Chemistry and screening laboratories spend hours moving measured liquids between vials and well plates, and fetching the plates by hand. They need an automated liquid handling workstation for the bench that runs overnight. It draws, dispenses and rinses on four channels, finds the liquid surface, blows gas through each channel, and moves plates and vial racks itself. Operators load it from the front. Solvents drip and splash. If power fails, nothing held may fall. A stop button or an enclosure's door switch must halt all motion.

It takes plates to ANSI/SLAS 1 (127.76 × 85.48 mm, 20 mm high) and vials 15 × 56 mm. It connects to a C14 mains lead and to a computer by RS-232 on a DE-9 socket.

The maker is a small laboratory-instrument firm with two fitters and €10,000 for dedicated tooling.

| Need | Target or limit |
|---|---|
| Volume | 40 a year |
| Works cost | €20,000 |
| Liquid channels | 4, each drawing 2 ml at once |
| Channel spacing | 9 to 26 mm, adjustable in use |
| Channel travel | 900 mm across, 250 mm front to back |
| Crossing 900 mm | 2.5 s |
| Taught position at a tip | ±0.5 mm |
| Plates in store | 60 |
| Working places | 10 |
| Labware moved | 1 kg |
| Load on the deck | 200 N |
| Gas | set for each channel, up to 2 bar |
| Room, moving parts and tubes included | 1,600 wide × 900 deep × 1,200 mm high |
| Mass | 90 kg |
| Supply | 230 V, 400 W |
| Electrical safety | IEC 61010-1 |

## Design

**What the plates and the bench ask**

The hardest figure is 9 mm between channels: each needs its own vertical drive, and no suitable motor is that thin. Next comes height. Sixty plates in a 3 × 3 field of stacks means at least seven to a stack; I take eight, so 72 plates, 160 mm high between 169 mm rods. The stacks stand in a well 19 mm below the deck. Their rods then end 315 mm above the bench, and raised probe tips pass at 333 mm. On the deck itself the rods would reach 334 mm and be struck.

Four carriers with three nests each give 12 working places.

**One arm over an open front**

A portal with a front rail would be stiffer, but its front rail and leg would stand where operators load plates. I use a cantilever arm on a beam along the rear wall. A second arm for the plates would save time, but needs another carriage, motor and cable chain. The cost aim decides for one arm, with probes on its left and a gripper on its right.

The arm's backbone is a 9.53 mm aluminium plate, 90 mm deep. At its front end, 424 mm out, 50 N bends it 50·424³/(3·69,000·579,000) = 0.03 mm. Sideways the bare plate gives only 18 N/mm. The covers help, but settling after a fast move has to be tested.

Two 15 mm rails lie 84 mm apart on the beam. With about 11.6 kg moving, centred no further forward than 300 mm behind the machine's front, the front rail carries at most 114·(602−300)/84 = 410 N on two blocks.

**Crossing in 2.5 seconds**

The target needs about 400 mm/s. A 16 mm screw of 10 mm lead would turn at 2,400/min, while its 13.5 mm core over a metre whirls near 1,600/min. A coarser ball screw would serve at a higher price. A toothed belt moves 100 mm a turn. The NEMA 23 motor's 1 N·m at a 15.9 mm radius gives about 60 N, so 11.6 kg gains 5 m/s² and reaches 600 mm/s.

**Four probes, 9 mm apart**

A 28 mm motor on each channel cannot pass its neighbour. The four motors therefore stand at the arm's root and turn 4 mm square shafts. All four shafts pass through every guide; in each guide one sliding brass pinion drives one rack. At 0.09 N·m a 417 mm shaft winds up by about 0.07 mm at the rack.

The guides are 7.8 mm thick, in hard-anodised 7075, and close to 8 mm pitch. Their rail blocks are 39.9 mm long, so guides alternate between the spine's upper and lower edges, and their blocks are staggered. Two blocks on one rail are then 2·8 + 24.5 = 40.5 mm from middle to middle at the least pitch, and clear each other by 0.6 mm.

Four Y motors could space the probes freely. Equal spacing is enough for plates, so one motor pulls the rear guide, one the front, and scissors place the middle two. That saves two drives.

The racks are ground stainless tube, 12 × 5.4 mm, with the 2 mm liquid tube inside. This leaves 0.6 mm of wall under the tooth roots.

**Holding on when the power fails**

Two upright bars close on a plate along Y. Each jaw motor gives 0.07·3·0.9/0.00637 = 29.7 N, rated at 29 N. With rubber at a friction of 0.6, two pads hold 35 N against 9.8 N. Spring brakes keep that grip.

One braked motor lifts both bars. It gives 0.07·5·0.8/0.005 = 56 N, rated at 55 N; the bars and 1 kg weigh about 21 N. The bars run straight through the arm and rise to 906 mm. The height limit allows that, so telescopic slides are not needed. Finger, pad and rail take 14.3 mm of the 17.5 mm between rows, which leaves 1.8 mm with the jaws 1.5 mm open.

Brakes on four probe motors would cost more than they need to. A sprung acetal shoe drags on each shaft instead: 17 N·0.2·5.2/5 = 3.5 N at the rack, against a channel's 1.8 N. It costs that much of the motor's 18 N.

**Liquid and gas in the wall**

Four bought syringe pumps weigh 4.7 kg, too much to add to the arm. They sit in the wall, and their 2.5 ml syringes cover the 2 ml. A probe line 2.5 m long with a 1.5 mm bore holds 4.4 ml, so a sample never reaches the pump. Each line has a regulator, a gauge and a valve that shuts the gas off. In the lines, liquid touches PTFE, FEP, PEEK, FFKM, glass and 316 steel. The probes also sense the liquid level, and a wash tower rinses them.

Behind the wall a partition separates the liquid joints from the power supply and the main board, and a drained tray lies under them. The polyurethane waste hoses must give way to PTFE, as many solvents attack them.

**A frame from bar lengths**

Fascia, middle and rear member are one aluminium extrusion, 120 lengths a year. Beam and guard bar have a die each. Milling the beam from solid would turn about two thirds of a 15 kg block into chips, and leave the section open on one side. These three dies, the cutting dies for rubber and the drilling jigs are the dedicated tooling; there are no moulds. Most other metal pieces are cut plate, 5052 sheet, milled 6061 or bar.

The deck is 6.35 mm aluminium. In steel of the same thickness it would weigh 14 kg more and take the machine past 90 kg. Two bars under it stiffen the 432 mm span.

**Wires, hoses and stopping**

An energy chain behind the beam carries four probe tubes, a power cable and a CAN cable. Nine motor drivers on the arm keep the motor leads out of it. Tubes and level leads then arch freely to the rack tops.

The stop button and the door contact each open two channels. The controller brakes all axes, X within 0.6²/(2·5.2) = 0.035 m; relays cut the drives' power 0.2 s later regardless. Separate earth studs bond inlet, supply and frame.

**Assembly and service**

Frame, beam and X drive come first, then the arm's spine and its drives. Probe channels and the gripper's bars are built on the bench. The square shafts go in from the front and line up the guides before these are tightened. Partition, chain and rear panel follow, then deck, pumps and hoses while the wall is open, then covers and guard, and last the stacks' rods. Each pump comes out forwards on its own panel after two screws, once its tubes are off and its plug has been pulled with the right panel open. With the hood off, a key reaches the Y belts' tension screws.

**Check against the brief**

- Channels: met, four with 2.5 ml. Spacing: met, 8 to 38 mm.
- Travel: met, 1,000 × 290 mm; with the channels 26 mm apart, 266 mm front to back. Crossing: met by calculation, about 1.6 s. I read this target as the channels'; with labware in the jaws the arm takes 0.9/0.15 = 6 s. Whether the buyer reads it so is still open; if not, it is missed and needs longer, softer buffers.
- Tip position: to be tested.
- Store and places: met, 72 and 12.
- Labware: met, 1 kg with 35 N of hold.
- Deck load: met. A 200 mm strip of bare deck at mid-span sees 16 MPa, against a yield of 240, and sags 1.1 mm.
- Gas: met, 0.1 to 2 bar.
- Room: about 1,415 × 735 × 1,050 mm over the tube loops as led, with the probes near mid travel; to be tested at the ends of travel. The loops swing 195 mm past the left side.
- Mass: estimated at 80 kg, to be weighed.
- Supply: met, 24 V·11.9 A = 286 W from a 400 W unit; at 85% efficiency it draws 336 W.
- Power failure: with the arm at rest, met by calculation for grip and probes, 35 N of hold on labware and 3.5 N on each 1.8 N probe; the lift's brake is to be tested. If the arm coasts into its buffer at the full 0.6 m/s, it stops at up to 146 N/mm·5.35 mm/11.6 kg = 67 m/s², and 1 kg would pull with 67 N. While the jaws hold labware, the controller must therefore keep X to 0.15 m/s, a limit not yet in the model. The buffer then gives 0.15·√(11.6/146,000) = 0.00134 m, the arm stops at 146·1.34/11.6 = 17 m/s², and 1 kg with its weight pulls with √(17² + 9.8²) = 20 N, which dry pads hold. If the bars' swing adds three quarters to the 17 m/s², the pull is 31 N, still under the 35 N, but only just. The grip in such a stop is to be tested, wet with solvent too; if it slips, X must slow further. Stop circuit: to be tested; should the controller fail, X and the probes' Y drives coast on, and need brakes before release.
- Labware sizes, mains and computer sockets: met, with 128.26 × 85.98 mm nests, 15.5 mm vial holes, C14 and DE-9.
- IEC 61010-1: to be tested. Hands can reach under probes driven with 18 N, so the open front needs a guard or a switched enclosure.
- Works cost and tooling: not costed; quotes for parts, dies and jigs must be summed first. One arm, the scissors, the drag shoes and the shared extrusion serve both aims.
- Volume: suits sheet, bar and plate work without moulds; the hours two fitters need for 40 have to be worked out.

Weak spots I accept: A lowered probe holder driven into an obstacle puts 40 N·0.325 m = 13 N·m on a block that bears 18.6. Along X the motor's 90 N peak would put on 29 N·m, so the controller must hold X while a probe is down. Apart from the wipers of the rail blocks, the covers are the arm's only dust protection. The probes stop 31 mm short of the middle of the last stack column, so they cannot reach every well there.

design.py (build123d, millimetres) builds the pieces and their assembly, and ends with product, the parts list, where each made piece names the folder of its shop programs. Its other words: bodies: what moves as one, the first standing still; joins: how the copies of a body hold; joints: a tree, each at 0 in the pose drawn; stops: copies that meet at the end of a range; loops: pins that close a linkage; couples: gears, screws, belts and cables; order: each copy with the way it comes from, and how far; show: about six seconds of the product at work; carries: the load of its use; yearly: how many are made in a year; spec: the ratings, loads, sizes and flows of such a product; drives: what moves each axis; tools: tool points with their payload; harnesses: wires and cables with their ends, holds and runs, cut to length; tolerances: datums, sizes and fits that matter, by piece. Part 1 of 6:

FILE: design.py
"""Benchtop liquid handling workstation: one arm with four probes and a plate gripper, four syringe pumps."""
import math
from contextlib import contextmanager

from build123d import *


PX, NX, PY, NY, PZ, NZ = (1, 0, 0), (-1, 0, 0), (0, 1, 0), (0, -1, 0), (0, 0, 1), (0, 0, -1)
CUT = Mode.SUBTRACT

# ---------------------------------------------------------------- threads and screws
PITCH = {2: 0.4, 2.5: 0.45, 3: 0.5, 4: 0.7, 5: 0.8, 6: 1, 8: 1.25}
CLEAR = {2: 2.4, 2.5: 2.9, 3: 3.4, 4: 4.5, 5: 5.5, 6: 6.6}
CAP_HEAD = {2: (3.8, 1.5), 2.5: (4.5, 2), 3: (5.5, 2.5), 4: (7, 3), 5: (8.5, 4), 6: (10, 5)}  # ISO 4762: head, key
LOW_KEY = {2: 1.3, 2.5: 1.5, 3: 2, 4: 2.5, 5: 3, 6: 4}  # ISO 7380 and ISO 10642
SET_KEY = {3: 1.5, 4: 2, 5: 2.5}  # ISO 4026
NUT = {3: (5.5, 2.4), 4: (7, 3.2), 8: (13, 6.8)}  # ISO 4032: flats, height
SINK = 2.24  # ISO 10642 head over thread diameter
# Screws in metal on the arm and in the drives, all set screws and the screws of the rods go in with medium threadlocker.
LEAD_ANGLE, SEAT_LEAD = 30, 0.4  # lead-ins: their angle to the wall, their width at seats and pilots
PORT_D, PORT_PITCH, PORT_DEPTH = 6.35, 0.907, 6  # 1/4-28 UNF fluid port

# ---------------------------------------------------------------- base; y = 0 is its front, z = 0 the bench
WIDTH, DEPTH, SIDE_T = 1200, 710, 9.53
INNER = WIDTH / 2 - SIDE_T
BASE_Z, DECK_Z, DECK_T = 47, 165, 6.35
DECK_UNDER = DECK_Z - DECK_T
WALL_Y, UPRIGHT_Z, UPRIGHT_STEP = 500, 500, (652, 468)
REAR_Y = 696
PANEL_T, SEAM = 1.9, 0.4
MEMBER_D, MEMBER_LIP = 45, 2
MEMBER_WALL = {"face": 4, "back": 2.5, "top": 5, "bottom": 8}
MEMBER_PORTS = [(38, 70), (38, 135)]
GROOVE_W, GROOVE_DEEP, GROOVE_Z = 10, 1.5, [74, 94, 114, 134]
MIDDLE_Y = 522
FOOT_X, FOOT_Y, FOOT_D = 568, 25, 48
CAP_AT, CAP_D, BUTTON_HOLE = (544, 102), 27, 22.5  # IEC 60947-5-1 button hole
STOP_AT, STOP_LEAD_X, STOP_LEAD_HOLE = (160, 104), 585, 9  # y, z of the stop button on the right side plate
PAN_X, PAN_Y = [-540, -180, 180, 540], [505, 657]
SILL_W, SILL_H, SILL_X = 12.7, 28.575, [-440, -150, 160, 450]
SILL_Y = WALL_Y + PANEL_T + SILL_W / 2
DECK_SCREW_X, DECK_SCREW_Y, DECK_PIN_X = [-575, -190, 190, 575], (20, 488), [-400, 400]
DECK_PIN_HOLE, DECK_PIN_TRAVEL = 4.1, 2  # the left dowel places the deck; the right one, in a slot, only squares it
CROSS_W, CROSS_H, CROSS_X, CROSS_Y = 12.7, 19.05, [-303, 131], [70, 260, 450]
WELL_X, WELL_Y, WELL_BAR = (138, 583), (98, 447), 12.7
WELL_Z = DECK_UNDER - WELL_BAR
WELL_T = 7.94
WELL_SCREW_X = [160, 290, 430, 560]
WELL_BAR_Y = (WELL_Y[0] - WELL_BAR / 2, WELL_Y[1] + WELL_BAR / 2)

# ---------------------------------------------------------------- wall
PANEL_Z, PANEL_SCREW_Z = (171, 455), (179, 446)
PUMP_PITCH, PUMP_Z = 64.5, 312
PUMP_X = [64.75 + i * PUMP_PITCH for i in range(4)]
PUMP_W, PUMP_H, PUMP_D, PUMP_RECESS = 44.4, 127, 110, 3
PUMP_SCREW_X, PUMP_SCREW_Y, PUMP_TAB = 12, 14, 20
VALVE_UP, VALVE_D, VALVE_L, VALVE_PORT_ANGLE = 41, 26, 24, 35
SYRINGE_OUT, THUMB_UP, PLUNGER_STROKE = 15, -25, 30
LEFT_SCREW_X, RIGHT_SCREW_X = [-568, -278, 12], [311, 568]
GAUGE_X, KNOB_X, GAUGE_D, GAUGE_CASE, KNOB_THREAD = -471, -536, 44, 40, 30
GAUGE_Z = [394.5 - 54.4 * i for i in range(4)]
PORT_AT, PORT_THREAD, PORT_BORE = (-48, 420), 20, 15
NOTCH_W, NOTCH_Z = 20, 441
LAMP_AT, LAMP_THREAD = (563, 414.5), 6
DUCT_W, DUCT_H, DUCT_T, DUCT_Y = 28.575, 12.7, 3, 481
DUCT_SCREWS = [(x, 504.5) for x in (-520, -300, 0, 300, 520)]

# ---------------------------------------------------------------- guard
BRACKET_T, BRACKET_BEVEL = 12.7, 1.2
BAR_Y, BAR_Z, BAR_WALL = (1, 31), (657, 703), 2
BAR_PORTS = [(16, 663), (16, 697)]
BRACKET_SCREWS = [(560, 462), (640, 462), (540, 488), (640, 488)]

# ---------------------------------------------------------------- rear panel and what it carries; x, z
REAR_Z = (142, 458)
REAR_SCREW_X, REAR_SCREW_Z = [-570, -285, 0, 285, 570], (149, 446)
SUPPLY_AT, SUPPLY_SIZE = (450, 215), (232, 31, 81)
MAIN_AT, MAIN_SIZE, MAIN_HOLES = (385, 355), (160, 110), [(x, z) for x in (-75, 0, 75) for z in (-50, 0, 50) if x or z]
MAIN_FEED_AT, MAIN_FEED_PEGS = (-42, -46.3), [(-6.17, -2.33), (6.17, -2.33)]  # Mega-Fit header
INLET_AT, INTERLOCK_AT, SERIAL_AT = (555, 310), (505, 405), (505, 360)
SERIAL_BODY, SERIAL_FLANGE, SERIAL_SHELL = (19.2, 10.7), (30.8, 12.5, 0.8), 6.2  # IEC 60807-3 DE-9
JACK_D, JACK_PITCH, JACK_FLATS, JACK_H, JACK_STUD, JACK_NUT_H = 2.845, 0.635, 4.76, 6, 6.35, 1.6  # its jack posts, 4-40 UNC
JACK_X, JACK_HOLE, JACK_TAPPED = (-12.5, 12.5), 3.1, 4.5
EARTH_STUDS = {"inlet": (510, 290), "supply": (485, 290), "frame": (545, 358)}  # one ring each
FRAME_BOND_AT, EARTH_PAD = (640, 358), 14  # y, z on the right side plate; the bare disc under each ring
FAN_AT, VENTS_AT = (265, 205), [(-480, 370), (160, 400)]
SELECTOR_AT, MANIFOLD_AT, UNIONS_AT = (-190, 330), (-100, 380), (-15, 408)
UNION_DEEP, UNION_GAS_DEEP, UNION_REACH, UNION_PORTS = 20, 10, 18, [9 * (i - 1.5) for i in range(4)]
BANK_SIZE, SOLENOID_SIZE, BANK_SOCKET_DEEP = (20, 26, 40), (26, 43, 8.6), 58
GAS_Z = sum(GAUGE_Z) / 4
FILTER_AT = (-375, GAS_Z)
REAR_FIXINGS = {  # M3 holes of each unit, about its middle
    "Power supply": (SUPPLY_AT, [(x, z) for x in (-100, 100) for z in (-30, 30)]),
    "Mains inlet": (INLET_AT, [(-20, 0), (20, 0)]),
    "Interlock socket": (INTERLOCK_AT, [(-11, 0), (11, 0)]),
    "Fan": (FAN_AT, [(x, z) for x in (-25, 25) for z in (-25, 25)]),
    "Selector valve": (SELECTOR_AT, [(-17, -17), (17, 17)]),
    "Liquid manifold": (MANIFOLD_AT, [(-24, -8), (24, -8)]),
    "Solenoid bank": (UNIONS_AT, [(0, -15), (0, 15)]),
    "Gas filter": (FILTER_AT, [(0, -55), (0, 55)]),
}
MANIFOLD_SIZE, MANIFOLD_PORTS, MANIFOLD_BORE_Y = (76, 22, 28), [-18, -6, 6, 18], 7
STANDOFF_H, BOARD_T, SOCKET_H = 8, 1.6, 5
REAR_THREAD, INLET_FLANGE, INTERLOCK_OUT = 7, 5, 12
INLET_DEEP, STOP_DEEP, STOP_THREAD, LAMP_DEEP, PUMP_SOCKET_Z = 42, 36, 16, 14, -30

# A partition shuts the liquid joints off from the electrics, and a drained tray lies under them
PARTITION_X, PARTITION_FLANGE, PARTITION_SCREW_Y, PARTITION_SCREW_Z = 36, 18, (545, 580), 250
PARTITION_SCREW_X = PARTITION_X - 11
BUSHES, BUSH_HOLE = {"probe tubes": (662, 442), "selector": (674, 335), "gas valves": (674, 215)}, 18  # y, z
DRIP_X, DRIP_Y, DRIP_H, DRIP_FLOOR = (-232, 52), (516, REAR_Y), 16, 7
DRIP_END, DRIP_WALL, DRIP_DRAIN = 12, 3, (-200, 560)
DRIP_SCREWS = [(x, DECK_Z + DRIP_H / 2) for x in (DRIP_X[0] + DRIP_END / 2, DRIP_X[1] - DRIP_END / 2)]
DRIP_HOSE_AT = (-262, 560)  # through the floor pan

# ---------------------------------------------------------------- deck modules
PLATE_L, PLATE_W, PLATE_H, PLATE_R = 127.76, 85.48, 20, 3.18  # ANSI/SLAS 1-2004 footprint
ROW_PITCH, ROW_MID = 103, 260
ROWS = [ROW_MID + i * ROW_PITCH for i in (-1, 0, 1)]
CARRIER_W, CARRIER_H, NEST_DEEP, NEST_PLAY, CARRIER_PIN = 136, 7.94, 3, 0.5, 51.5
NEST_R, NEST_LEAD = 1.7, 1  # takes the sharpest ANSI/SLAS corner, R1.58, and a plate that comes 1.25 aside
NEST_Z = DECK_Z + CARRIER_H - NEST_DEEP
PLATE_X, VIAL_X = [-219, -81, 57], -387
STACK_X, STACK_COUNT = [213.7 + i * 147.8 for i in range(3)], 8
ROD_D, ROD_H = 7.938, 169
ROD_THREAD, ROD_HOLE, ROD_TAPPED, ROD_STUD, RELIEF = 5, 5.1, 11, 7.5, 1.5  # a close hole places each rod by its screw
ROD_SPOTS = [(sx * x, sy * y) for x, y in ((57.5, 47.1), (68.3, 33)) for sx in (-1, 1) for sy in (-1, 1)]
RODS = [(x + dx, y + dy) for x in STACK_X for y in ROWS for dx, dy in ROD_SPOTS]
BLOCK_H, VIAL_PITCH, VIAL_D, VIAL_H, VIAL_SUNK = 25, 19.3, 15, 56, 18
BLOCK_PIN_X, GRIP_POCKET = 60, 1
LID_LEGS, LID_LEG_L = [(x, y) for x in (-58, 58) for y in (-37.5, 37.5)], 60
LID_L, LID_T, LID_SEAL_T = 125, 4.76, 3
HANDLE_L, HANDLE_W, HANDLE_H, HANDLE_SCREW = 52, 12.7, 12.7, 18
TOWER_AT, TOWER_SIZE, TOWER_SCREW_Y = (-513, 318), (25, 120, 142), 45
TOWER_DRAIN_UP, DRAIN_HOLE_Y, TOWER_PLUG = 107, 246, (-15, 9)
WASH_WELLS = [24.5 + 13 * (i - 1.5) for i in range(4)]
WASH_BORE, WASH_DEEP, CHIMNEY_D, CHIMNEY_H = 5, 30, 7.5, 10
BASIN_W, BASIN_Y, BASIN_DEEP, BASIN_R, WASTE_END_Y = 19, (-46, 55), 14, 5, -6
STAND_AT, STAND_W, STAND_L, STAND_H, STAND_WALL = (-542.5, 163), 75, 112, 125, 11
STAND_PLATE_H, STAND_SCREW_UP, STAND_SCREW_Y = 75, (23, 58), 45
STAND_WALL_X = (STAND_W - STAND_WALL) / 2
STAND_LID, STAND_PIN_SUNK = (82, 122, 5), 6
POST_AT, POST_H = (-542, 76), 88

# ---------------------------------------------------------------- X axis
BEAM_Y, BEAM_Z = (500, 616), (436, 470)
BEAM_WALL = {"side": 5, "top": 6, "bottom": 4}
BEAM_PORTS = [(523, 444.5), (597, 444.5)]
TRAY_Z, TRAY_FLANGE, LEDGE_Y, LEDGE_T = 460, 22, 626, 6
TRAY_SCREW_X = [-380, -200, 350]
TRAY_BLOCK_X, TRAY_BLOCK_L, TRAY_BLOCK_SCREWS = -543, 22, (-6, 6)
TRAY_HOLE, TRAY_HOLE_D = (78, 664), 36
CHAIN_GUIDE_X, CHAIN_GUIDE_Y, CHAIN_GUIDE_SCREW_X, CHAIN_GUIDE_LEG, CHAIN_GUIDE_T = (-28, 177), 628.3, [0, 150], 19.05, 2
SENSOR_X, SENSOR_BLOCK, SENSOR_BLOCK_SCREW = 556, (62, 12.7, 19.05), 22
SENSOR_BLOCK_BACK = 1  # the bar stands behind its holes, so that the rear guide block passes it 2.6 off
X_RAIL_Y, X_RAIL_L = (518, 602), 1178
RAIL_PITCH = {9: 20, 12: 25, 15: 40}  # of the holes, by rail width
X_RAIL_HOLES = [RAIL_PITCH[15] * (i - 14) for i in range(29)]
RAIL_PAD_H, RAIL_SHOULDER = 1.5, 3.5  # a pad of the extrusion is milled away but for the shoulder that the rail lies against
X_BELT_Y, X_BELT_Z, X_BELT_W, X_BELT_T = 560, 474, 9, 1.6  # HTD 5M
X_PULLEY_D, X_LEAD, X_MOTOR_X, X_IDLER_X = 30.69, 100, 558, -552
X_MOTOR_HOLES, X_MOTOR_PILOT, X_MOTOR_FLANGE = 47.14, 38.1, 5  # NEMA 23
IDLER_SCREWS = [(-580, X_BELT_Y + s * 14) for s in (-1, 1)]
IDLER_BLOCK_X, IDLER_BLOCK_Z = (-588, -572, -542.5), (482, 485, 492)
X_RANGE = (-318, 682)
# A buffer takes the arm's 2 J in 5.2 mm, at 146 N/mm; the hood then still clears the guard by 3.9
BUFFER_AT, BUFFER_SIZE, BUFFER_STUD, BUFFER_SPACER_L = (612, 492), (10, 15), 10, 35  # y, z on both side plates
IDLER_NOTCH = 6  # in the carriage, for the idler block when the arm runs into the left buffer
# Profile guides: rail width, height; block width, height, gap; screw, counterbore, its depth
GUIDES = {9: (9, 6.5, 20, 10, 2, 3, 6, 3.5), 12: (12, 8, 27, 13, 3, 3, 6, 4.5), 15: (15, 10, 32, 16, 4, 3, 6, 4.5)}
RAIL_HOLE = 3.5  # as MGN9, MGN12 and MGN15 rails are sold
# Their blocks: size, length, holes along and across, thread depth
BLOCKS = {"MGN9H": (9, 39.9, 16, 15, 3), "MGN12H": (12, 45.4, 20, 20, 3.5), "MGN15C": (15, 42.1, 20, 25, 4)}

# ---------------------------------------------------------------- energy chain
LINK_PITCH, LINK_H, LINK_W, LINK_ROOM, LINK_BEND, LINK_SAG = 30.5, 23, 36, (25, 17), 47.2, 5
CHAIN_Y, CHAIN_START, CHAIN_LINKS, CHAIN_LYING = 664, 15, 22, 12.85
CHAIN_POST, CHAIN_POST_SCREWS = (12.7, 56, 28.575), (-12, 12)
LUG_Y, LUG_X, LUG_T, RELIEF_X, RELIEF_T = 22, -18, 5, -15, 4
CHAIN_LANES = {"tubes": (-7.5, 5.4), "CAN": (0.5, 4), "power": (8, 4.4)}  # place across the chain and diameter

# ---------------------------------------------------------------- arm; x and z from the middle of its section
ARM_X, ARM_Z, ARM_W, ARM_H, ARM_FRONT = -166, 584, 119, 144, 40
COVER_T, COVER_FLANGE, FRONT_FLANGE = 1.52, 10, 7.5
SIDE_X = ARM_W / 2 - COVER_T - 0.1
CORE_X, CORE_Z = SIDE_X - COVER_T, ARM_H / 2 - COVER_T - 0.3
FRONT_SCREWS = [(x, z) for x in (-42.5, 42.5) for z in (-58, 58)]
FRONT_Y = (ARM_FRONT + COVER_T, ARM_FRONT + COVER_T + 12.7)
ROOT_Y, ROOT_T, HOOD_WALL_T = 478, 7.94, 6.35
COVER_SCREW_Y, COVER_SCREW_Z = (50.6, ROOT_Y - ROOT_T / 2), (-30, 30)
STRIP_X, STRIP_SCREW_X = (-26, 30), (-8, 20)
HOOD_X, HOOD_Z, BACK_Y = (-96, 72), (-66, 96), 622
HOOD_SCREW_Z = (-50, 70)
HOOD_FRONT_SCREWS = [(x, z) for x in (-52, 52) for z in (-58, 58)]
CARRIAGE_T, CARRIAGE_X, CARRIAGE_Y, X_BLOCK_X = 12.7, 55, (498, 630, 693), 33
CARRIAGE_UNDER = BEAM_Z[1] + GUIDES[15][3] - ARM_Z
CARRIAGE_TOP = CARRIAGE_UNDER + CARRIAGE_T
X_CLAMP_X, X_CLAMP_L, X_CLAMP_Z, X_CLAMP_LAND, X_CLAMP_RELIEF = -12.5, 60, (-1, 20), 10.5, 2.3  # six teeth for each end of the belt
X_CLAMP_WALL, X_CLAMP_FOOT, X_CLAMP_FOOT_SCREWS = 7.5, 40, (-15, 0)
X_PLATE_T, X_PLATE_SCREWS = 5, [(x, 14.5) for x in (-22, -8, 8, 22)]
X_GROOVE = (5, 3.175, 2.2)  # pitch, width and depth for the teeth of HTD 5M
SPINE_T, SPINE_LEFT, SPINE_Z, SPINE_TOP = 9.53, -1.5, 45, 66
SPINE_RIGHT, SPINE_X = SPINE_LEFT + SPINE_T, SPINE_LEFT + SPINE_T / 2
SPINE_FOOT_Y, SPINE_PIN_Y = [510, 560, 610], [523, 585]
SPINE_FRONT_Z, SPINE_ROOT_Z, SPINE_BACK_Z = (-20, 20), (-60, 60), (-60, 0)
FRONT_PIN_Z, ROOT_PIN_Z, PIN_HALF = (-30, 30), (-53, 53), 5  # dowels set the shafts' two plates on the spine
BACK_FOOT_X = (-48, 48)
BOARD_TRAY_Y = [505, 560, 612]
ARM_BOARD_AT, ARM_BOARD_SIZE = (-10, 554), (100, 132)
ARM_BOARD_HOLES = [(-46, -62), (46, -62), (-46, 62), (46, 62), (0, -36), (0, 30)]

# Y drives: GT2 belts on 20 teeth
Y_BELT_Z, Y_PULLEY_D, Y_BELT_T, Y_BELT_W, Y_BELT_GAP, Y_LEAD = 37, 12.22, 0.89, 6, 2, 40
Y_IDLER_Y, Y_MOTOR_Y = 62.5, {-1: 590, 1: 530}  # left and right of the spine
Y_MOTOR_HOLES, MOTOR_PILOT, Y_MOTOR_W, Y_MOTOR_L, Y_SHAFT_L = 31, 22, 42, 43, 24  # NEMA 17
SPACER_T, SPACER_SUNK, SPACER_EAR_T, SPACER_EAR_END = 17, 1, 5, 30.5
SPACER_SLOTS, SPACER_TRAVEL = [(25.5, -17.5), (-25.5, 17.5)], 2  # takes up two teeth of belt
Y_RAIL_MID, JAW_RAIL_L, PROBE_RAIL_L = 262, 406, 414
PROBE_RAIL_HOLES = [2 * RAIL_PITCH[9] * (i - 4.5) for i in range(10)]
JAW_RAIL_HOLES = [side * RAIL_PITCH[12] * (1.5 + 2 * i) for side in (-1, 1) for i in range(4)]
SPINE_LIP, JAW_RAIL_PIN_Y = 1, (-150, 150)  # a lip sets each probe rail, two dowels the jaws' rail
PROBE_RAIL_X = SPINE_LEFT + SPINE_LIP + GUIDES[9][0] / 2
EAR_Z, EAR_T = SPINE_Z + GUIDES[9][3], 9.5
CLAMP_FRONT, CLAMP_SCREW, CLAMP_BACK = 13, 16.5, 20  # from the spine's middle; the jaws' seats and ears pass the probe guides 1.8 off
SEAT_TOE, SEAT_STEP = 2, 1.5
CLAMP_L, CLAMP_PLATE_T, CLAMP_LAND, CLAMP_RELIEF = 24, 7, (3.2, 10), 0.9  # six teeth for each end of the belt
Y_GROOVE = (2, 1.587, 0.76)  # pitch, width and depth for the teeth of GT2

# Z drives
MODULE, TEETH, BACKLASH = 0.5, 20, 0.04
TOOTH_PITCH, PINION_R = math.pi * MODULE, MODULE * TEETH / 2
SHAFT_W, SHAFT_WAY, HUB_BORE, POCKET_D = 4, 6.4, 8, 11.6
PINION_FACE, LIFT_PINION_FACE, HUB_L = 3.8, 5.4, 2
# Racks and pinions run on hard anodising, sealed with PTFE and wiped with PFPE grease. Half of the coat grows outward, and leaves 0.04 of the play
HARD_COAT, RUNNING_PLAY = 0.04, 0.08
SHAFT_Y = (42.5, 459.5)
SHAFT_Z = [k * 19 * TOOTH_PITCH for k in (-1.5, 0.5, -0.5, 1.5)]  # each pinion lies in the half of its guide that is far from the rail
Z_MOTOR_HOLES, Z_MOTOR_L, LIFT_MOTOR_L, Z_SHAFT_L = 23, 64, 112, 18  # NEMA 11
COUPLING_D, COUPLING_L, COUPLING_Y = 12, 16, 452
JOURNAL_D, JOURNAL_L, JOURNAL_COLLAR = 8.006, 17, 10.4  # k5 for the bearing
BEARING, SEAT_DEEP = (8, 16, 5), 5.3  # 688
PILOT_BORE, COLLAR_BORE = MOTOR_PILOT + 0.03, 11.5
# A sprung shoe drags each probe's shaft with 17 N: 3.5 N at the rack hold its 1.8 N when the power is off, and the spring follows the wear
SHOE_Y, SHOE_SIZE = 8.5, (4, 5.2)
SHOE_SPRING = {"wire": 0.6, "outer": 4, "active_coils": 14, "free_length": 22, "fitted_length": 15, "ends": "closed"}

# Probe channels; y from the middle of each
CHANNEL_T, PROBE_PITCH, PITCH_RANGE, REAR_PROBE_Y, PROBE_Y_RANGE = 7.8, 18, (8, 38), 254, (150, 440)
RACK_X, RACK_W, RACK_T, RACK_Z = -35.5, 12, 5.4, (-87, 253)
RACK_STOCK, RACK_WALL = (12.7, 6.35), 2.1  # 1/2 x 1/4 inch tube, ground all round to 0.01 once its teeth are cut
RACK_TEETH_T, RACK_LAND = 3.4, RACK_W / 2 - 1.2  # the rack slides on a land beside its teeth, whose tips touch nothing
RACK_GAPS = [(n + 0.5) * TOOTH_PITCH for n in range(-34, 133)]
PINION_X = RACK_X + RACK_W / 2 - MODULE + PINION_R
SLOT_X = (RACK_X - (RACK_W + RUNNING_PLAY) / 2, RACK_X + RACK_LAND + RUNNING_PLAY / 2, RACK_X + RACK_W / 2 + 0.3)  # back, land, clear of the teeth
SLOT_Y, POCKET_Y = (RACK_T + RUNNING_PLAY) / 2, PINION_FACE / 2 + RUNNING_PLAY
GUIDE_X, GUIDE_Z, GUIDE_SPLIT, GUIDE_BOSS_X, GUIDE_R = (-46, -18.4), 54, 1.3, -49, 4.2
GUIDE_RIB_X, GUIDE_RIB_Z, GUIDE_COVER_Z = -21.4, (-8, -3), 52
GUIDE_SCREWS = [(-25.4, k * 19 * TOOTH_PITCH) for k in (-1, 0, 1)]
# Each guide stands on all four screws of a long block. The Y drive's 40 N at a lowered holder put 13 N m on a block that bears 18.6, and 410 N in a screw
OUTER_BLOCK_Y, INNER_BLOCK_Y, GUIDE_FOOT_EDGE = 8.5, -16, 3  # the blocks are staggered, to clear each other at the least pitch
PROBE_X, PROBE_D, PROBE_BORE, PROBE_TIP, UNION_Z = -37.9, 2, 0.8, -253, -96
RISER_D, RISER_BORE, RISER_TOP = 2, 1.5, 263
SENSE_X, SENSE_D, SENSE_Z = -75, 4, (-120, 259)
SENSE_SCREW_Z = (246, -78)  # in the top clamp and in the holder
UNION_D, UNION_HALF, CONTACT_Z, NUT_THREAD = 6.5, 7.5, -91, 6
CLAMP_Z, CLAMP_PIN_Z, CLAMP_FIX_Z, CLAMP_SCREW_AT = (214, 239, 253), 217.5, 228, (-44.2, 222.5)
HOLDER_Z, HOLDER_PIN_Z, RACK_PIN_X = (-116, -76), (-84, -79), -32.6
PROBE_Z_RANGE = (-158, 2)
HOME_PIN_Z = -GUIDE_Z - PROBE_Z_RANGE[1] - 1  # this pin of the rack meets its own guide at the top of the stroke
GUIDE_NECK_X = -26.5
LINK_ARM, SCISSOR_W, SCISSOR_T, SCISSOR_PLAY, PIVOT_D, PIVOT_PLAY = 21, 6.5, 1.9, 0.1, 3, 0.02

# Gripper; y from the back of each upright rail
JAW_X, JAW_Y, JAW_GAP, LIFT_RANGE = 39, 200, 102, (-170, 72)
REAR_JAW_END, JAW_STOP_Z = 422, (-9.5, 9.5)  # its block meets two dowels there, 1 short of the home sensor's face
JAW_GAP_RANGE = (17.4, REAR_JAW_END - JAW_Y)
JAW_Y_RANGE = (100, REAR_JAW_END - JAW_GAP_RANGE[0])  # back to where the shut jaws find home
BAR_RAIL_Z = (-222, 250)
BAR_HOLES = [-211 + RAIL_PITCH[12] * i for i in range(19)]
BAR_W, BAR_RACK_T, BAR_RACK_Z = 12.7, 5, (-174, 184)
BAR_GAPS = [n * TOOTH_PITCH for n in range(-49, 114)]
LIFT_X = JAW_X - BAR_W / 2 + MODULE - PINION_R
FINGER_T, FINGER_Z, FINGER_W, FINGER_H, PAD_T = 4.76, -268, 48, 9, 1.5
STOP_Z, STOP_T = (160, 184), 1.52
JAW_BOSS_Z = (-16, 30)
STOP_SCREW_Z = JAW_BOSS_Z[0] - LIFT_RANGE[1] - CAP_HEAD[2.5][0] / 2  # in the front rack's toothed edge; it ends the lift's way up
JAW_FACE, JAW_PLATE_T, JAW_BOSS_X, JAW_BOSS_Y, JAW_BLOCK_Z = -GUIDES[12][3], 8, 32.3, 5.6, -40
JAW_FOOT_X = SPINE_RIGHT + GUIDES[12][3]
JAW_FOOT_Y, JAW_EAR_Y, JAW_SCREW_SUNK = -14, JAW_FACE - JAW_PLATE_T / 2, 0.27
JAW_COVER_SCREWS, JAW_COVER_T = [(26.5, 17), (26.5, 25)], 2.66
JAW_LEDGE_X, JAW_LEDGE_Y, JAW_LEDGE_Z = 55, -28, (-26, -18)
JAW_POCKET = LIFT_PINION_FACE + 2 * RUNNING_PLAY
JAW_HUB_DEEP = JAW_POCKET + HUB_L + 0.3
# Both jaw motors have spring-applied brakes. Without power the jaws stay where they are, and the bent bars keep the 29 N of the grip at any gap:
# at a friction of 0.6 the pads hold 35 N, against the 9.8 N of the rated load and the 2.3 N of a lid
JAW_MOTOR_FLANGE, JAW_MOTOR_HEAD, JAW_MOTOR_W, JAW_MOTOR_END = 6, 30, 28, 89  # an angle gear lays motor, brake and encoder along the spine
SENSOR_L = 35  # M5 x 0.5 barrel
HOME_SENSORS = {"probes": (-43, 445, 0), "gripper": (40, REAR_JAW_END - JAW_LEDGE_Y + 1, 22)}  # faces


# ================================================================ modelling helpers
def at_x(x):
    """Sketch in y, z; extrudes toward +x."""
    return Plane.YZ.offset(x)


def at_y(y):
    """Sketch in x, z; extrudes toward -y."""
    return Plane.XZ.offset(-y)


def at_z(z):
    return Plane.XY.offset(z)


def aim(point, z_dir, x_dir=None):
    """A place whose z axis points along z_dir."""
    return Location(Plane(point, x_dir=x_dir or (PY if abs(Vector(z_dir).Y) < 0.5 and abs(Vector(z_dir).X) > 0.01 else PX), z_dir=z_dir))


def square(pitch, across=None):
    """The four corners of a hole pattern."""
    return [(a * pitch / 2, b * (across or pitch) / 2) for a in (-1, 1) for b in (-1, 1)]


def rect(x0, x1, y0, y1, radius=0, mode=Mode.ADD):
    with Locations(((x0 + x1) / 2, (y0 + y1) / 2)):
        if radius:
            RectangleRounded(abs(x1 - x0), abs(y1 - y0), radius, mode=mode)
        else:
            Rectangle(abs(x1 - x0), abs(y1 - y0), mode=mode)


def discs(d, points, mode=CUT):
    with Locations(*points):
        Circle(d / 2, mode=mode)


def outline(*corners, mode=Mode.ADD):
    """A closed outline; a third number rounds that corner."""
    face = Face(Wire.make_polygon([c[:2] for c in corners]))
    for x, y, radius in (c for c in corners if len(c) == 3):
        face = face.fillet_2d(radius, [face.vertices().sort_by_distance((x, y, 0))[0]])
    add(face, mode=mode)


def block(x0, x1, y0, y1, z0, z1, mode=Mode.ADD):
    with Locations(((x0 + x1) / 2, (y0 + y1) / 2, (z0 + z1) / 2)):
        Box(abs(x1 - x0), abs(y1 - y0), abs(z1 - z0), mode=mode)


BASED = (Align.CENTER, Align.CENTER, Align.MIN)


def boss(d, points, along, length, mode=Mode.ADD):
    with Locations(*[aim(p, along) for p in points]):
        Cylinder(d / 2, length, align=BASED, mode=mode)


def hexagon(flats, z0, z1, mode=Mode.ADD):
    with BuildSketch(at_z(z0)) as section:
        RegularPolygon(flats / 2, 6, major_radius=False)
    extrude(section.sketch, z1 - z0, mode=mode)


def turned(profile, mode=Mode.ADD):
    """Revolves (diameter, z) corners about z."""
    with BuildSketch(Plane.XZ) as half:
        outline(*[(c[0] / 2, *c[1:]) for c in profile])
    revolve(half.sketch, Axis.Z, mode=mode)


def folded(plane, middle_line, thickness, length):
    """Sheet along its middle line, bent at an inside radius of one thickness."""
    with BuildSketch(plane) as section:
        with BuildLine():
            FilletPolyline(*middle_line, radius=1.5 * thickness)
        trace(line_width=thickness)
    extrude(section.sketch, length, dir=plane.z_dir)


HOLES = []  # the hole table of the pieces built so far, for the drilling programs


def drill_point(d, points, along, depth):
    with Locations(*[aim(Vector(p) + Vector(along) * depth, along) for p in points]):
        Cone(d / 2, 0, 0.3 * d, align=BASED, mode=CUT)


def drilled(d, points, along, depth, blind=False, sink=0, ream=False):
    boss(d, points, along, depth, CUT)
    if blind:
        drill_point(d, points, along, depth)
    if sink:
        with Locations(*[aim(p, along) for p in points]):
            Cone(sink / 2, d / 2, (sink - d) / 2, align=BASED, mode=CUT)
    HOLES.extend({"at": p, "along": along, "d": d, "depth": depth, "blind": blind, "sink": sink, "ream": ream} for p in points)


def cleared(m, points, along, depth, sunk=False):
    drilled(CLEAR[m], points, along, depth, sink=SINK * m * sunk)


def tapped(m, points, along, depth, blind=False, pitch=None):
    pitch = pitch or PITCH[m]
    core, run_out = round(m - pitch, 2 if m < 3 else 1), 3 * pitch * blind
    boss(m, points, along, depth, CUT)
    if blind:
        boss(core, points, along, depth + run_out, CUT)
        drill_point(core, points, along, depth + run_out)
    HOLES.extend({"at": p, "along": along, "d": core, "depth": depth + run_out, "blind": blind, "tap": m, "pitch": pitch, "thread": depth} for p in points)


def lead_in(mouths, along, wide):
    """Chamfers the rims of pockets, from the sketch of their mouths."""
    for mouth in mouths.faces():
        extrude(Face(mouth.outer_wire().offset_2d(wide)), wide / math.tan(math.radians(LEAD_ANGLE)), dir=along, taper=LEAD_ANGLE, mode=CUT)


def groove_places(groove, length):
    count = length // groove[0]
    return [groove[0] * (i - (count - 1) / 2) for i in range(count)]


def tooth_grooves(plane, groove, length, across):
    """Cuts the gaps for a belt's teeth; the plane's x runs along the belt, its y out of the face."""
    _, wide, deep = groove
    with BuildSketch(plane) as gaps:
        with Locations(*[(x, wide - deep) for x in groove_places(groove, length)]):
            SlotCenterToCenter(wide, wide, rotation=90)
    extrude(gaps.sketch, across, mode=CUT)


def socket(place, pins):
    """JST PH header of a bought unit: it stands on the place, with its row along x."""
    with Locations(place):
        Box(2 * pins + 3.6, 6.3, SOCKET_H, align=BASED)
        with Locations((0, 0, 0.4)):
            Box(2 * pins + 2, 4.7, SOCKET_H, align=BASED, mode=CUT)


def rack_gaps(tip, inward, centres, y0, y1):
    """Cuts the tooth gaps of an upright rack whose tips lie at x = tip."""
    slope, deep = math.tan(math.radians(20)), 2.25 * MODULE
    wide, narrow = TOOTH_PITCH / 4 + MODULE * slope, TOOTH_PITCH / 4 - 1.25 * MODULE * slope
    with BuildSketch(at_y(y1)) as gaps:
        comb = [(tip + inward * x, z + dz) for z in centres for x, dz in ((0, -wide), (deep, -narrow), (deep, narrow), (0, wide))]
        outline((tip - inward, comb[0][1]), *comb, (tip - inward, comb[-1][1]))
    extrude(gaps.sketch, y1 - y0, dir=NY, mode=CUT)


# ================================================================ base and wall
FRAME_SCREWS = [(y0 + way * s, z) for y0, way in ((0, 1), (MIDDLE_Y, -1), (REAR_Y, -1)) for s, z in MEMBER_PORTS] + BEAM_PORTS


def side_plate(side):
    """x = 0 is the inner face."""
    with BuildPart() as plate:
        with BuildSketch(at_x(0)):
            outline((0, BASE_Z), (DEPTH, BASE_Z), (DEPTH, UPRIGHT_STEP[1], 3), (*UPRIGHT_STEP, 5), (UPRIGHT_STEP[0], UPRIGHT_Z, 3),
                    (WALL_Y, UPRIGHT_Z, 3), (WALL_Y, DECK_Z, 5), (0, DECK_Z))
        extrude(amount=side * SIDE_T)
        cleared(6, [(side * SIDE_T, y, z) for y, z in FRAME_SCREWS], (-side, 0, 0), SIDE_T, sunk=True)
        tapped(6, [(side * SIDE_T, y, z) for y, z in BRACKET_SCREWS], (-side, 0, 0), SIDE_T)
        tapped(4, [(0, *BUFFER_AT)], (side, 0, 0), SIDE_T)
        if side > 0:
            boss(BUTTON_HOLE, [(0, *STOP_AT)], PX, SIDE_T, CUT)
            tapped(4, [(0, *FRAME_BOND_AT)], PX, SIDE_T)
    return plate.part


def make_left_side_plate():
    return side_plate(-1)


def make_right_side_plate():
    return side_plate(1)


def screw_ports(section, ports, thread):
    """Adds screw ports to an extruded section, blended into its walls."""
    discs(thread + 5, ports, Mode.ADD)
    fillet([v for v in section.vertices() if any(math.dist(tuple(v)[:2], p) < thread for p in ports)], 1)
    discs(thread - PITCH[thread], ports)


def member_section():
    """The extrusion of the three long members; y = 0 is its grooved face."""
    with BuildSketch() as section:
        outline((0, BASE_Z), (MEMBER_D, BASE_Z, 1), (MEMBER_D, DECK_UNDER, 1), (MEMBER_LIP, DECK_UNDER), (MEMBER_LIP, DECK_Z), (0, DECK_Z))
        rect(MEMBER_WALL["face"], MEMBER_D - MEMBER_WALL["back"], BASE_Z + MEMBER_WALL["bottom"], DECK_UNDER - MEMBER_WALL["top"], 1, CUT)
        for z in GROOVE_Z:
            edge, floor = GROOVE_W / 2, GROOVE_W / 2 - GROOVE_DEEP
            outline((0, z - edge), (GROOVE_DEEP, z - floor), (GROOVE_DEEP, z + floor), (0, z + edge), mode=CUT)
        screw_ports(section, MEMBER_PORTS, 6)
    return section.sketch


def long_profile(section, ports, thread, half):
    extrude(at_x(-half) * section, 2 * half, dir=PX)
    for side in (-1, 1):
        tapped(thread, [(side * half, y, z) for y, z in ports], (-side, 0, 0), 18)


def make_fascia():
    with BuildPart() as fascia:
        long_profile(member_section(), MEMBER_PORTS, 6, INNER)
        tapped(4, [(x, DECK_SCREW_Y[0], DECK_UNDER) for x in DECK_SCREW_X], NZ, MEMBER_WALL["top"])
        tapped(8, [(x, FOOT_Y, BASE_Z) for x in (-FOOT_X, FOOT_X)], PZ, MEMBER_WALL["bottom"])
        drilled(BUTTON_HOLE, [(CAP_AT[0], 0, CAP_AT[1])], PY, MEMBER_WALL["face"])
    return fascia.part


def make_middle_member():
    """Fitted with its grooved face to the rear"""
    with BuildPart() as member:
        long_profile(member_section(), MEMBER_PORTS, 6, INNER)
        deck_y = MIDDLE_Y - DECK_SCREW_Y[1]
        tapped(4, [(-x, deck_y, DECK_UNDER) for x in DECK_SCREW_X] + [(-x, MIDDLE_Y - SILL_Y, DECK_UNDER) for x in SILL_X], NZ, MEMBER_WALL["top"])
        drilled(3.98, [(x, deck_y, DECK_UNDER) for x in DECK_PIN_X], NZ, MEMBER_WALL["top"], ream=True)
        tapped(4, [(x, MIDDLE_Y - PAN_Y[0], BASE_Z) for x in PAN_X], PZ, MEMBER_WALL["bottom"])
        for y, along, wall in ((0, PY, "face"), (MEMBER_D, NY, "back")):
            drilled(STOP_LEAD_HOLE, [(-STOP_LEAD_X, y, STOP_AT[1])], along, MEMBER_WALL[wall])
    return member.part


def make_rear_member():
    with BuildPart() as member:
        long_profile(member_section(), MEMBER_PORTS, 6, INNER)
        tapped(8, [(x, FOOT_Y, BASE_Z) for x in (-FOOT_X, FOOT_X)], PZ, MEMBER_WALL["bottom"])
        tapped(4, [(x, REAR_Y - PAN_Y[1], BASE_Z) for x in PAN_X], PZ, MEMBER_WALL["bottom"])
        tapped(4, [(x, 0, REAR_SCREW_Z[0]) for x in REAR_SCREW_X], PY, MEMBER_WALL["face"])
    return member.part


def make_floor_pan():
    with BuildPart() as pan:
        with BuildSketch():
            rect(-INNER + 1, INNER - 1, PAN_Y[0] - 10, PAN_Y[1] + 6, 2)
            discs(CLEAR[4], [(x, y) for x in PAN_X for y in PAN_Y])
            discs(12, [DRIP_HOSE_AT])
        extrude(amount=PANEL_T)
    return pan.part


WALL_SCREW_X = LEFT_SCREW_X + PUMP_X + RIGHT_SCREW_X


def make_sill():
    with BuildPart() as sill:
        Box(2 * INNER - 1, SILL_W, SILL_H, align=BASED)
        cleared(4, [(x, 0, SILL_H) for x in SILL_X], NZ, SILL_H)
        tapped(4, [(x, -SILL_W / 2, PANEL_SCREW_Z[0] - DECK_UNDER) for x in WALL_SCREW_X], PY, 8, blind=True)
    return sill.part


CARRIER_PINS = [(x, ROW_MID + s * CARRIER_PIN) for x in [VIAL_X] + PLATE_X for s in (-1, 1)]
STAND_SCREWS = [(STAND_AT[0] + x, STAND_AT[1] + y) for x, y in square(2 * STAND_WALL_X, 2 * STAND_SCREW_Y)]
TOWER_SCREWS = [(TOWER_AT[0], TOWER_AT[1] + s * TOWER_SCREW_Y) for s in (-1, 1)]
WELL_SCREWS = [(x, y) for x in WELL_SCREW_X for y in WELL_BAR_Y]
CROSS_SCREWS = [(x, y) for x in CROSS_X for y in CROSS_Y]


def deck_slot():
    with BuildSketch(at_z(DECK_T)) as mouth:
        with Locations((DECK_PIN_X[1], DECK_SCREW_Y[1])):
            SlotCenterToCenter(DECK_PIN_TRAVEL, DECK_PIN_HOLE)
    return mouth.sketch


def make_deck():
    with BuildPart() as deck:
        with BuildSketch():
            rect(-INNER + SEAM, INNER - SEAM, MEMBER_LIP + SEAM, WALL_Y + PANEL_T - SEAM, 1)
            rect(*WELL_X, *WELL_Y, 3, CUT)
            discs(12, [(TOWER_AT[0], DRAIN_HOLE_Y)])
        extrude(amount=DECK_T)
        cleared(4, [(x, y, DECK_T) for x in DECK_SCREW_X for y in DECK_SCREW_Y], NZ, DECK_T, sunk=True)
        cleared(4, [(*p, DECK_T) for p in STAND_SCREWS + TOWER_SCREWS], NZ, DECK_T)
        tapped(4, [(*p, DECK_T) for p in WELL_SCREWS + CROSS_SCREWS], NZ, DECK_T)
        drilled(ROD_HOLE, [(*POST_AT, DECK_T)], NZ, DECK_T)
        drilled(3.98, [(*p, DECK_T) for p in CARRIER_PINS], NZ, DECK_T, ream=True)
        drilled(DECK_PIN_HOLE, [(DECK_PIN_X[0], DECK_SCREW_Y[1], DECK_T)], NZ, DECK_T)
        extrude(deck_slot(), DECK_T, dir=NZ, mode=CUT)
    return deck.part


CROSS_SPAN = (MEMBER_D + 0.5, MIDDLE_Y - MEMBER_D - 0.5)
WELL_SPAN = (WELL_X[0], INNER - 1)


def make_cross_member():
    with BuildPart() as bar:
        block(-CROSS_W / 2, CROSS_W / 2, *CROSS_SPAN, 0, CROSS_H)
        cleared(4, [(0, y, CROSS_H) for y in CROSS_Y], NZ, CROSS_H)
    return bar.part


def make_well_bar():
    with BuildPart() as bar:
        block(*WELL_SPAN, -WELL_BAR / 2, WELL_BAR / 2, 0, WELL_BAR)
        cleared(4, [(x, 0, WELL_BAR) for x in WELL_SCREW_X], NZ, WELL_BAR)
    return bar.part


def make_well_floor():
    with BuildPart() as floor:
        with BuildSketch():
            rect(*WELL_SPAN, WELL_Y[0] - WELL_BAR, WELL_Y[1] + WELL_BAR, 2)
        extrude(amount=WELL_T)
        cleared(4, [(*p, WELL_T) for p in WELL_SCREWS], NZ, WELL_T)
        drilled(ROD_HOLE, [(*p, WELL_T) for p in RODS], NZ, WELL_T)
    return floor.part


RAIL_EDGES = [(y + inward * GUIDES[15][0] / 2, inward) for y, inward in zip(X_RAIL_Y, (1, -1))]


def beam_section():
    (front, rear), (low, top), ledge = BEAM_Y, BEAM_Z, TRAY_Z - PANEL_T
    with BuildSketch() as section:
        outline((front + PANEL_T, low), (rear, low, 1), (rear, ledge - LEDGE_T, 1), (LEDGE_Y + 8, ledge - LEDGE_T, 1), (LEDGE_Y + 8, ledge), (rear, ledge),
                (rear, top, 1), (front, top), (front, PANEL_Z[1] + SEAM), (front + PANEL_T, PANEL_Z[1] + SEAM))
        rect(front + PANEL_T + BEAM_WALL["side"], rear - BEAM_WALL["side"], low + BEAM_WALL["bottom"], top - BEAM_WALL["top"], 2, CUT)
        for y, inward in RAIL_EDGES:
            rect(y - inward * GUIDES[15][0], y + inward * RAIL_SHOULDER, top, top + RAIL_PAD_H)
        screw_ports(section, BEAM_PORTS, 6)
    return section.sketch


def rail_seats():
    with BuildSketch(at_z(BEAM_Z[1] + RAIL_PAD_H)) as mouths:
        for y, inward in RAIL_EDGES:
            rect(-WIDTH / 2, WIDTH / 2, y, y - inward * (GUIDES[15][0] + 1), 7)
    return mouths.sketch


LEDGE_SCREW_X = [TRAY_BLOCK_X + x for x in TRAY_BLOCK_SCREWS] + TRAY_SCREW_X + CHAIN_GUIDE_SCREW_X + [SENSOR_X - SENSOR_BLOCK_SCREW, SENSOR_X + SENSOR_BLOCK_SCREW]
X_RAIL_SCREWS = [(x, y, BEAM_Z[1]) for y in X_RAIL_Y for x in X_RAIL_HOLES]  # drilled in the set-up that mills the seats
X_MOTOR_SCREWS = [(X_MOTOR_X + x, X_BELT_Y + y, BEAM_Z[1]) for x, y in square(X_MOTOR_HOLES)]
X_MOTOR_WINDOW, X_PILOT_BORE = (60, 5), X_MOTOR_PILOT + 0.1


def motor_window():
    with BuildSketch(at_z(BEAM_Z[0])) as mouth:
        with Locations((X_MOTOR_X, X_BELT_Y)):
            RectangleRounded(X_MOTOR_WINDOW[0], *X_MOTOR_WINDOW)
    return mouth.sketch


def pilot_window():
    with BuildSketch(at_z(BEAM_Z[1] - BEAM_WALL["top"])) as mouth:
        discs(X_PILOT_BORE, [(X_MOTOR_X, X_BELT_Y)], Mode.ADD)
    return mouth.sketch


def make_x_beam():
    top, wall = BEAM_Z[1], BEAM_WALL["top"]
    with BuildPart() as beam:
        long_profile(beam_section(), BEAM_PORTS, 6, INNER)
        extrude(rail_seats(), RAIL_PAD_H, dir=NZ, mode=CUT)
        extrude(motor_window(), BEAM_WALL["bottom"], dir=PZ, mode=CUT)
        extrude(pilot_window(), wall, dir=PZ, mode=CUT)
        cleared(4, X_MOTOR_SCREWS, NZ, wall, sunk=True)
        tapped(3, X_RAIL_SCREWS, NZ, wall)
        tapped(4, [(*p, top) for p in IDLER_SCREWS], NZ, wall)
        tapped(4, [(PARTITION_SCREW_X, y, BEAM_Z[0]) for y in PARTITION_SCREW_Y], PZ, BEAM_WALL["bottom"])
        tapped(3, [(*p, top) for p in DUCT_SCREWS], NZ, 7, blind=True)
        tapped(4, [(x, LEDGE_Y, TRAY_Z - PANEL_T) for x in LEDGE_SCREW_X], NZ, LEDGE_T)
        drilled(7, [(SENSOR_X, LEDGE_Y, TRAY_Z - PANEL_T)], NZ, LEDGE_T)
        tapped(4, [(x, WALL_Y + PANEL_T, PANEL_SCREW_Z[1]) for x in WALL_SCREW_X], PY, BEAM_WALL["side"])
    return beam.part


def duct_section():
    with BuildSketch() as section:
        rect(DUCT_Y, DUCT_Y + DUCT_W, 0, DUCT_T)
        rect(DUCT_Y, DUCT_Y + DUCT_T, DUCT_T - DUCT_H, DUCT_T)
    return section.sketch


def make_tube_duct():
    """The angle along the top of the wall, under which the pump tubes run; z = 0 lies on the beam."""
    with BuildPart() as duct:
        extrude(at_x(0) * duct_section(), INNER - 0.5, both=True)
        cleared(3, [(*p, DUCT_T) for p in DUCT_SCREWS], NZ, DUCT_T, sunk=True)
    return duct.part


def make_left_panel():
    with BuildPart() as panel:
        with BuildSketch(at_y(PANEL_T)):
            rect(-INNER + SEAM, PUMP_X[0] - PUMP_PITCH / 2 - SEAM, *PANEL_Z, 1)
            rect(PORT_AT[0] - NOTCH_W / 2, PORT_AT[0] + NOTCH_W / 2, NOTCH_Z, PANEL_Z[1] + 5, 2, CUT)
            discs(CLEAR[4], [(x, z) for x in LEFT_SCREW_X for z in PANEL_SCREW_Z])
            discs(GAUGE_CASE + 0.5, [(GAUGE_X, z) for z in GAUGE_Z])
            discs(KNOB_THREAD + 0.5, [(KNOB_X, z) for z in GAUGE_Z])
            discs(PORT_THREAD + 0.5, [PORT_AT])
        extrude(amount=PANEL_T)
    return panel.part

def make_right_panel():
    with BuildPart() as panel:
        with BuildSketch(at_y(PANEL_T)):
            rect(PUMP_X[-1] + PUMP_PITCH / 2 + SEAM, INNER - SEAM, *PANEL_Z, 1)
            discs(CLEAR[4], [(x, z) for x in RIGHT_SCREW_X for z in PANEL_SCREW_Z])
            discs(LAMP_THREAD + 0.3, [LAMP_AT])
        extrude(amount=PANEL_T)
    return panel.part


def make_pump_panel():
    """Two tabs, bent in from the window, carry the pump; z = 0 is the pump's middle."""
    half, window, tab = PUMP_PITCH / 2 - SEAM, PUMP_W / 2 + 0.5, PUMP_W / 2 - 1.5
    root = PUMP_H / 2 + 2.5 * PANEL_T
    with BuildPart() as panel:
        with BuildSketch(at_y(PANEL_T)):
            rect(-half, half, PANEL_Z[0] - PUMP_Z, PANEL_Z[1] - PUMP_Z, 1)
            rect(-window, window, -root, root, mode=CUT)
            discs(CLEAR[4], [(0, z - PUMP_Z) for z in PANEL_SCREW_Z])
        extrude(amount=PANEL_T)
        for up in (-1, 1):
            middle = up * (PUMP_H + PANEL_T) / 2
            folded(at_x(-tab), [(PANEL_T / 2, up * root), (PANEL_T / 2, middle), (PUMP_TAB, middle)], PANEL_T, 2 * tab)
            boss(CLEAR[3], [(x, PUMP_SCREW_Y, up * PUMP_H / 2) for x in (-PUMP_SCREW_X, PUMP_SCREW_X)], (0, 0, up), PANEL_T, CUT)
    return panel.part


MAIN_POSTS = [(MAIN_AT[0] + x, MAIN_AT[1] + z) for x, z in MAIN_HOLES]


def make_rear_panel():
    with BuildPart() as panel:
        with BuildSketch(at_y(PANEL_T)):
            rect(-INNER + SEAM, INNER - SEAM, *REAR_Z, 2)
            discs(CLEAR[4], [(x, z) for x in REAR_SCREW_X for z in REAR_SCREW_Z])
            discs(CLEAR[3], [(x0 + x, z0 + z) for (x0, z0), holes in REAR_FIXINGS.values() for x, z in holes])
            discs(4.2, MAIN_POSTS)
            discs(CLEAR[3], DRIP_SCREWS + [(PARTITION_SCREW_X, PARTITION_SCREW_Z)])
            discs(4, EARTH_STUDS.values())
            discs(31, [SELECTOR_AT])
            discs(13, [INTERLOCK_AT, FILTER_AT])
            with Locations(INLET_AT):
                RectangleRounded(28, 48, 1, mode=CUT)
            with Locations(SERIAL_AT):
                RectangleRounded(SERIAL_BODY[0] + 0.4, SERIAL_BODY[1] + 0.4, 2.5, mode=CUT)
                discs(JACK_HOLE, [(x, 0) for x in JACK_X])
            with Locations(FAN_AT), GridLocations(0, 6, 1, 7):
                SlotOverall(46, 3.5, mode=CUT)
            with Locations(*VENTS_AT), GridLocations(60, 8, 2, 7):
                SlotOverall(50, 3.5, mode=CUT)
        extrude(amount=PANEL_T)
    return panel.part


def make_partition():
    """Hangs under the beam and is screwed to the rear panel; x = 0 is its dry face"""
    low, under, top, rear = DECK_Z + DRIP_H + SEAM, BEAM_Z[0], TRAY_Z - PANEL_T - SEAM, REAR_Y - 2 * PANEL_T
    front, sill, ledge = WALL_Y + PANEL_T + SEAM, (SILL_Y + SILL_W / 2 + 1, DECK_UNDER + SILL_H + 1), TRAY_Z - PANEL_T - LEDGE_T - SEAM
    neck, face, tall = BEAM_Y[1] + SEAM, -PANEL_T / 2, TRAY_Z - TRAY_FLANGE - 1 - low
    with BuildPart() as partition:
        with BuildSketch(at_x(-PANEL_T)):
            outline((sill[0], low), (rear, low), (rear, top), (LEDGE_Y + 9, top), (LEDGE_Y + 9, ledge), (neck, ledge), (neck, under - 2 * PANEL_T),
                    (front, under - 2 * PANEL_T), (front, sill[1]), sill)
        extrude(amount=PANEL_T)
        folded(at_y(neck - 3), [(face, under - 2 * PANEL_T - 1), (face, under + face), (-PARTITION_FLANGE, under + face)], PANEL_T, neck - 3 - front)
        folded(at_z(low), [(face, rear - 1), (face, REAR_Y + face), (-PARTITION_FLANGE, REAR_Y + face)], PANEL_T, tall)
        boss(BUSH_HOLE, [(0, *p) for p in BUSHES.values()], NX, PANEL_T, CUT)
        boss(CLEAR[4], [(PARTITION_SCREW_X - PARTITION_X, y, under) for y in PARTITION_SCREW_Y], NZ, PANEL_T, CUT)
        boss(4.2, [(PARTITION_SCREW_X - PARTITION_X, REAR_Y, PARTITION_SCREW_Z)], NY, PANEL_T, CUT)
    return partition.part


def make_drip_tray():
    """Lies on the lips of the middle and the rear member"""
    with BuildPart() as tray:
        with BuildSketch():
            rect(*DRIP_X, *DRIP_Y, 2)
        extrude(amount=DRIP_H)
        with BuildSketch(at_z(DRIP_FLOOR)):
            rect(DRIP_X[0] + DRIP_END, DRIP_X[1] - DRIP_END, DRIP_Y[0] + DRIP_WALL, DRIP_Y[1] - DRIP_WALL, 10)
        extrude(amount=DRIP_H, mode=CUT)
        tapped(8, [(*DRIP_DRAIN, DRIP_FLOOR)], NZ, DRIP_FLOOR)
        tapped(3, [(x, REAR_Y, z - DECK_Z) for x, z in DRIP_SCREWS], NY, 10, blind=True)
    return tray.part


CHAIN_FOOT_SCREWS = [(CHAIN_START + LUG_X, CHAIN_Y + s * LUG_Y) for s in (-1, 1)]


def make_chain_tray():
    """The top of the housing behind the beam; z = 0 is its upper face"""
    half, flange_y = INNER - SEAM, REAR_Y - PANEL_T / 2
    with BuildPart() as tray:
        folded(at_x(-half), [(BEAM_Y[1] + SEAM, -PANEL_T / 2), (flange_y, -PANEL_T / 2), (flange_y, -TRAY_FLANGE)], PANEL_T, 2 * half)
        with BuildSketch():
            discs(CLEAR[4], [(x, LEDGE_Y) for x in LEDGE_SCREW_X], Mode.ADD)
            discs(7, [(SENSOR_X, LEDGE_Y)], Mode.ADD)
            discs(4.2, CHAIN_FOOT_SCREWS, Mode.ADD)
            discs(TRAY_HOLE_D, [TRAY_HOLE], Mode.ADD)
        extrude(amount=-PANEL_T, mode=CUT)
        boss(5.4, [(x, REAR_Y, REAR_SCREW_Z[1] - TRAY_Z) for x in REAR_SCREW_X], NY, PANEL_T, CUT)
    return tray.part


def make_chain_guide():
    leg, wall = CHAIN_GUIDE_LEG, CHAIN_GUIDE_T
    with BuildPart() as guide:
        with BuildSketch(at_x(CHAIN_GUIDE_X[0])):
            rect(-leg / 2, leg / 2, 0, wall)
            rect(-leg / 2, wall - leg / 2, 0, leg)
        extrude(amount=CHAIN_GUIDE_X[1] - CHAIN_GUIDE_X[0])
        cleared(4, [(x, LEDGE_Y - CHAIN_GUIDE_Y, wall) for x in CHAIN_GUIDE_SCREW_X], NZ, wall)
    return guide.part


def make_sensor_block():
    high = SENSOR_BLOCK[2]
    with BuildPart() as holder:
        with Locations((0, SENSOR_BLOCK_BACK)):
            Box(*SENSOR_BLOCK, align=BASED)
        cleared(4, [(x, 0, high) for x in (-SENSOR_BLOCK_SCREW, SENSOR_BLOCK_SCREW)], NZ, high, sunk=True)
        drilled(5.5, [(0, 0, 0)], PZ, high - 10, blind=True)
        tapped(5, [(0, 0, high)], NZ, 10, pitch=0.5)
    return holder.part


def make_tray_block():
    """Clamps the tray's left end to the ledge; its two screw heads stand above the rails. Sawn from the sensor block's bar"""
    _, wide, high = SENSOR_BLOCK
    with BuildPart() as clamp:
        with Locations((0, SENSOR_BLOCK_BACK)):
            Box(TRAY_BLOCK_L, wide, high, align=BASED)
        cleared(4, [(x, 0, high) for x in TRAY_BLOCK_SCREWS], NZ, high)
    return clamp.part


def make_idler_block():
    """Carries the X idler under its nose, and slides on two slots to tension the belt; z = 0 lies on the beam."""
    (back, foot, nose), (ears, under, top) = IDLER_BLOCK_X, (z - BEAM_Z[1] for z in IDLER_BLOCK_Z)
    with BuildPart() as holder:
        block(back, foot, -22, 22, 0, ears)
        block(back, foot, -7, 7, ears, under)
        block(back, nose, -7, 7, under, top)
        with BuildSketch():
            with Locations(*[(x, y - X_BELT_Y) for x, y in IDLER_SCREWS]):
                SlotCenterToCenter(4, 6.6)
        extrude(amount=top, mode=CUT)
        tapped(5, [(X_IDLER_X, 0, under)], PZ, top - under)
    return holder.part


def guard_bracket(side):
    """x = 0 lies on the side plate."""
    with BuildPart() as bracket:
        with BuildSketch(at_x(0)):
            with BuildLine():
                Polyline((0, 656), (0, 704), (36, 704))
                ThreePointArc((36, 704), (420, 606), (697, 498))
                Polyline((697, 498), (697, 451), (542, 451))
                ThreePointArc((542, 451), (300, 574), (0, 656))
            make_face()
        extrude(amount=side * BRACKET_T)
        chamfer(bracket.faces().filter_by(Axis.X).edges(), BRACKET_BEVEL)
        cleared(6, [(side * BRACKET_T, y, z) for y, z in BRACKET_SCREWS], (-side, 0, 0), BRACKET_T, sunk=True)
        cleared(5, [(side * BRACKET_T, y, z) for y, z in BAR_PORTS], (-side, 0, 0), BRACKET_T, sunk=True)
    return bracket.part


def make_left_guard_bracket():
    return guard_bracket(-1)


def make_right_guard_bracket():
    return guard_bracket(1)


def bar_section():
    with BuildSketch() as section:
        rect(*BAR_Y, *BAR_Z, 2.5)
        rect(BAR_Y[0] + BAR_WALL, BAR_Y[1] - BAR_WALL, BAR_Z[0] + BAR_WALL, BAR_Z[1] - BAR_WALL, 1, CUT)
        screw_ports(section, BAR_PORTS, 5)
    return section.sketch


def make_guard_bar():
    with BuildPart() as bar:
        long_profile(bar_section(), BAR_PORTS, 5, WIDTH / 2)
    return bar.part


PORT_PROFILE = [(PORT_THREAD - 2, -12), (PORT_THREAD, -11), (PORT_THREAD, -RELIEF), (PORT_THREAD - 1.4, -RELIEF), (PORT_THREAD - 1.4, 0), (26, 0), (26, 2), (24, 3)]
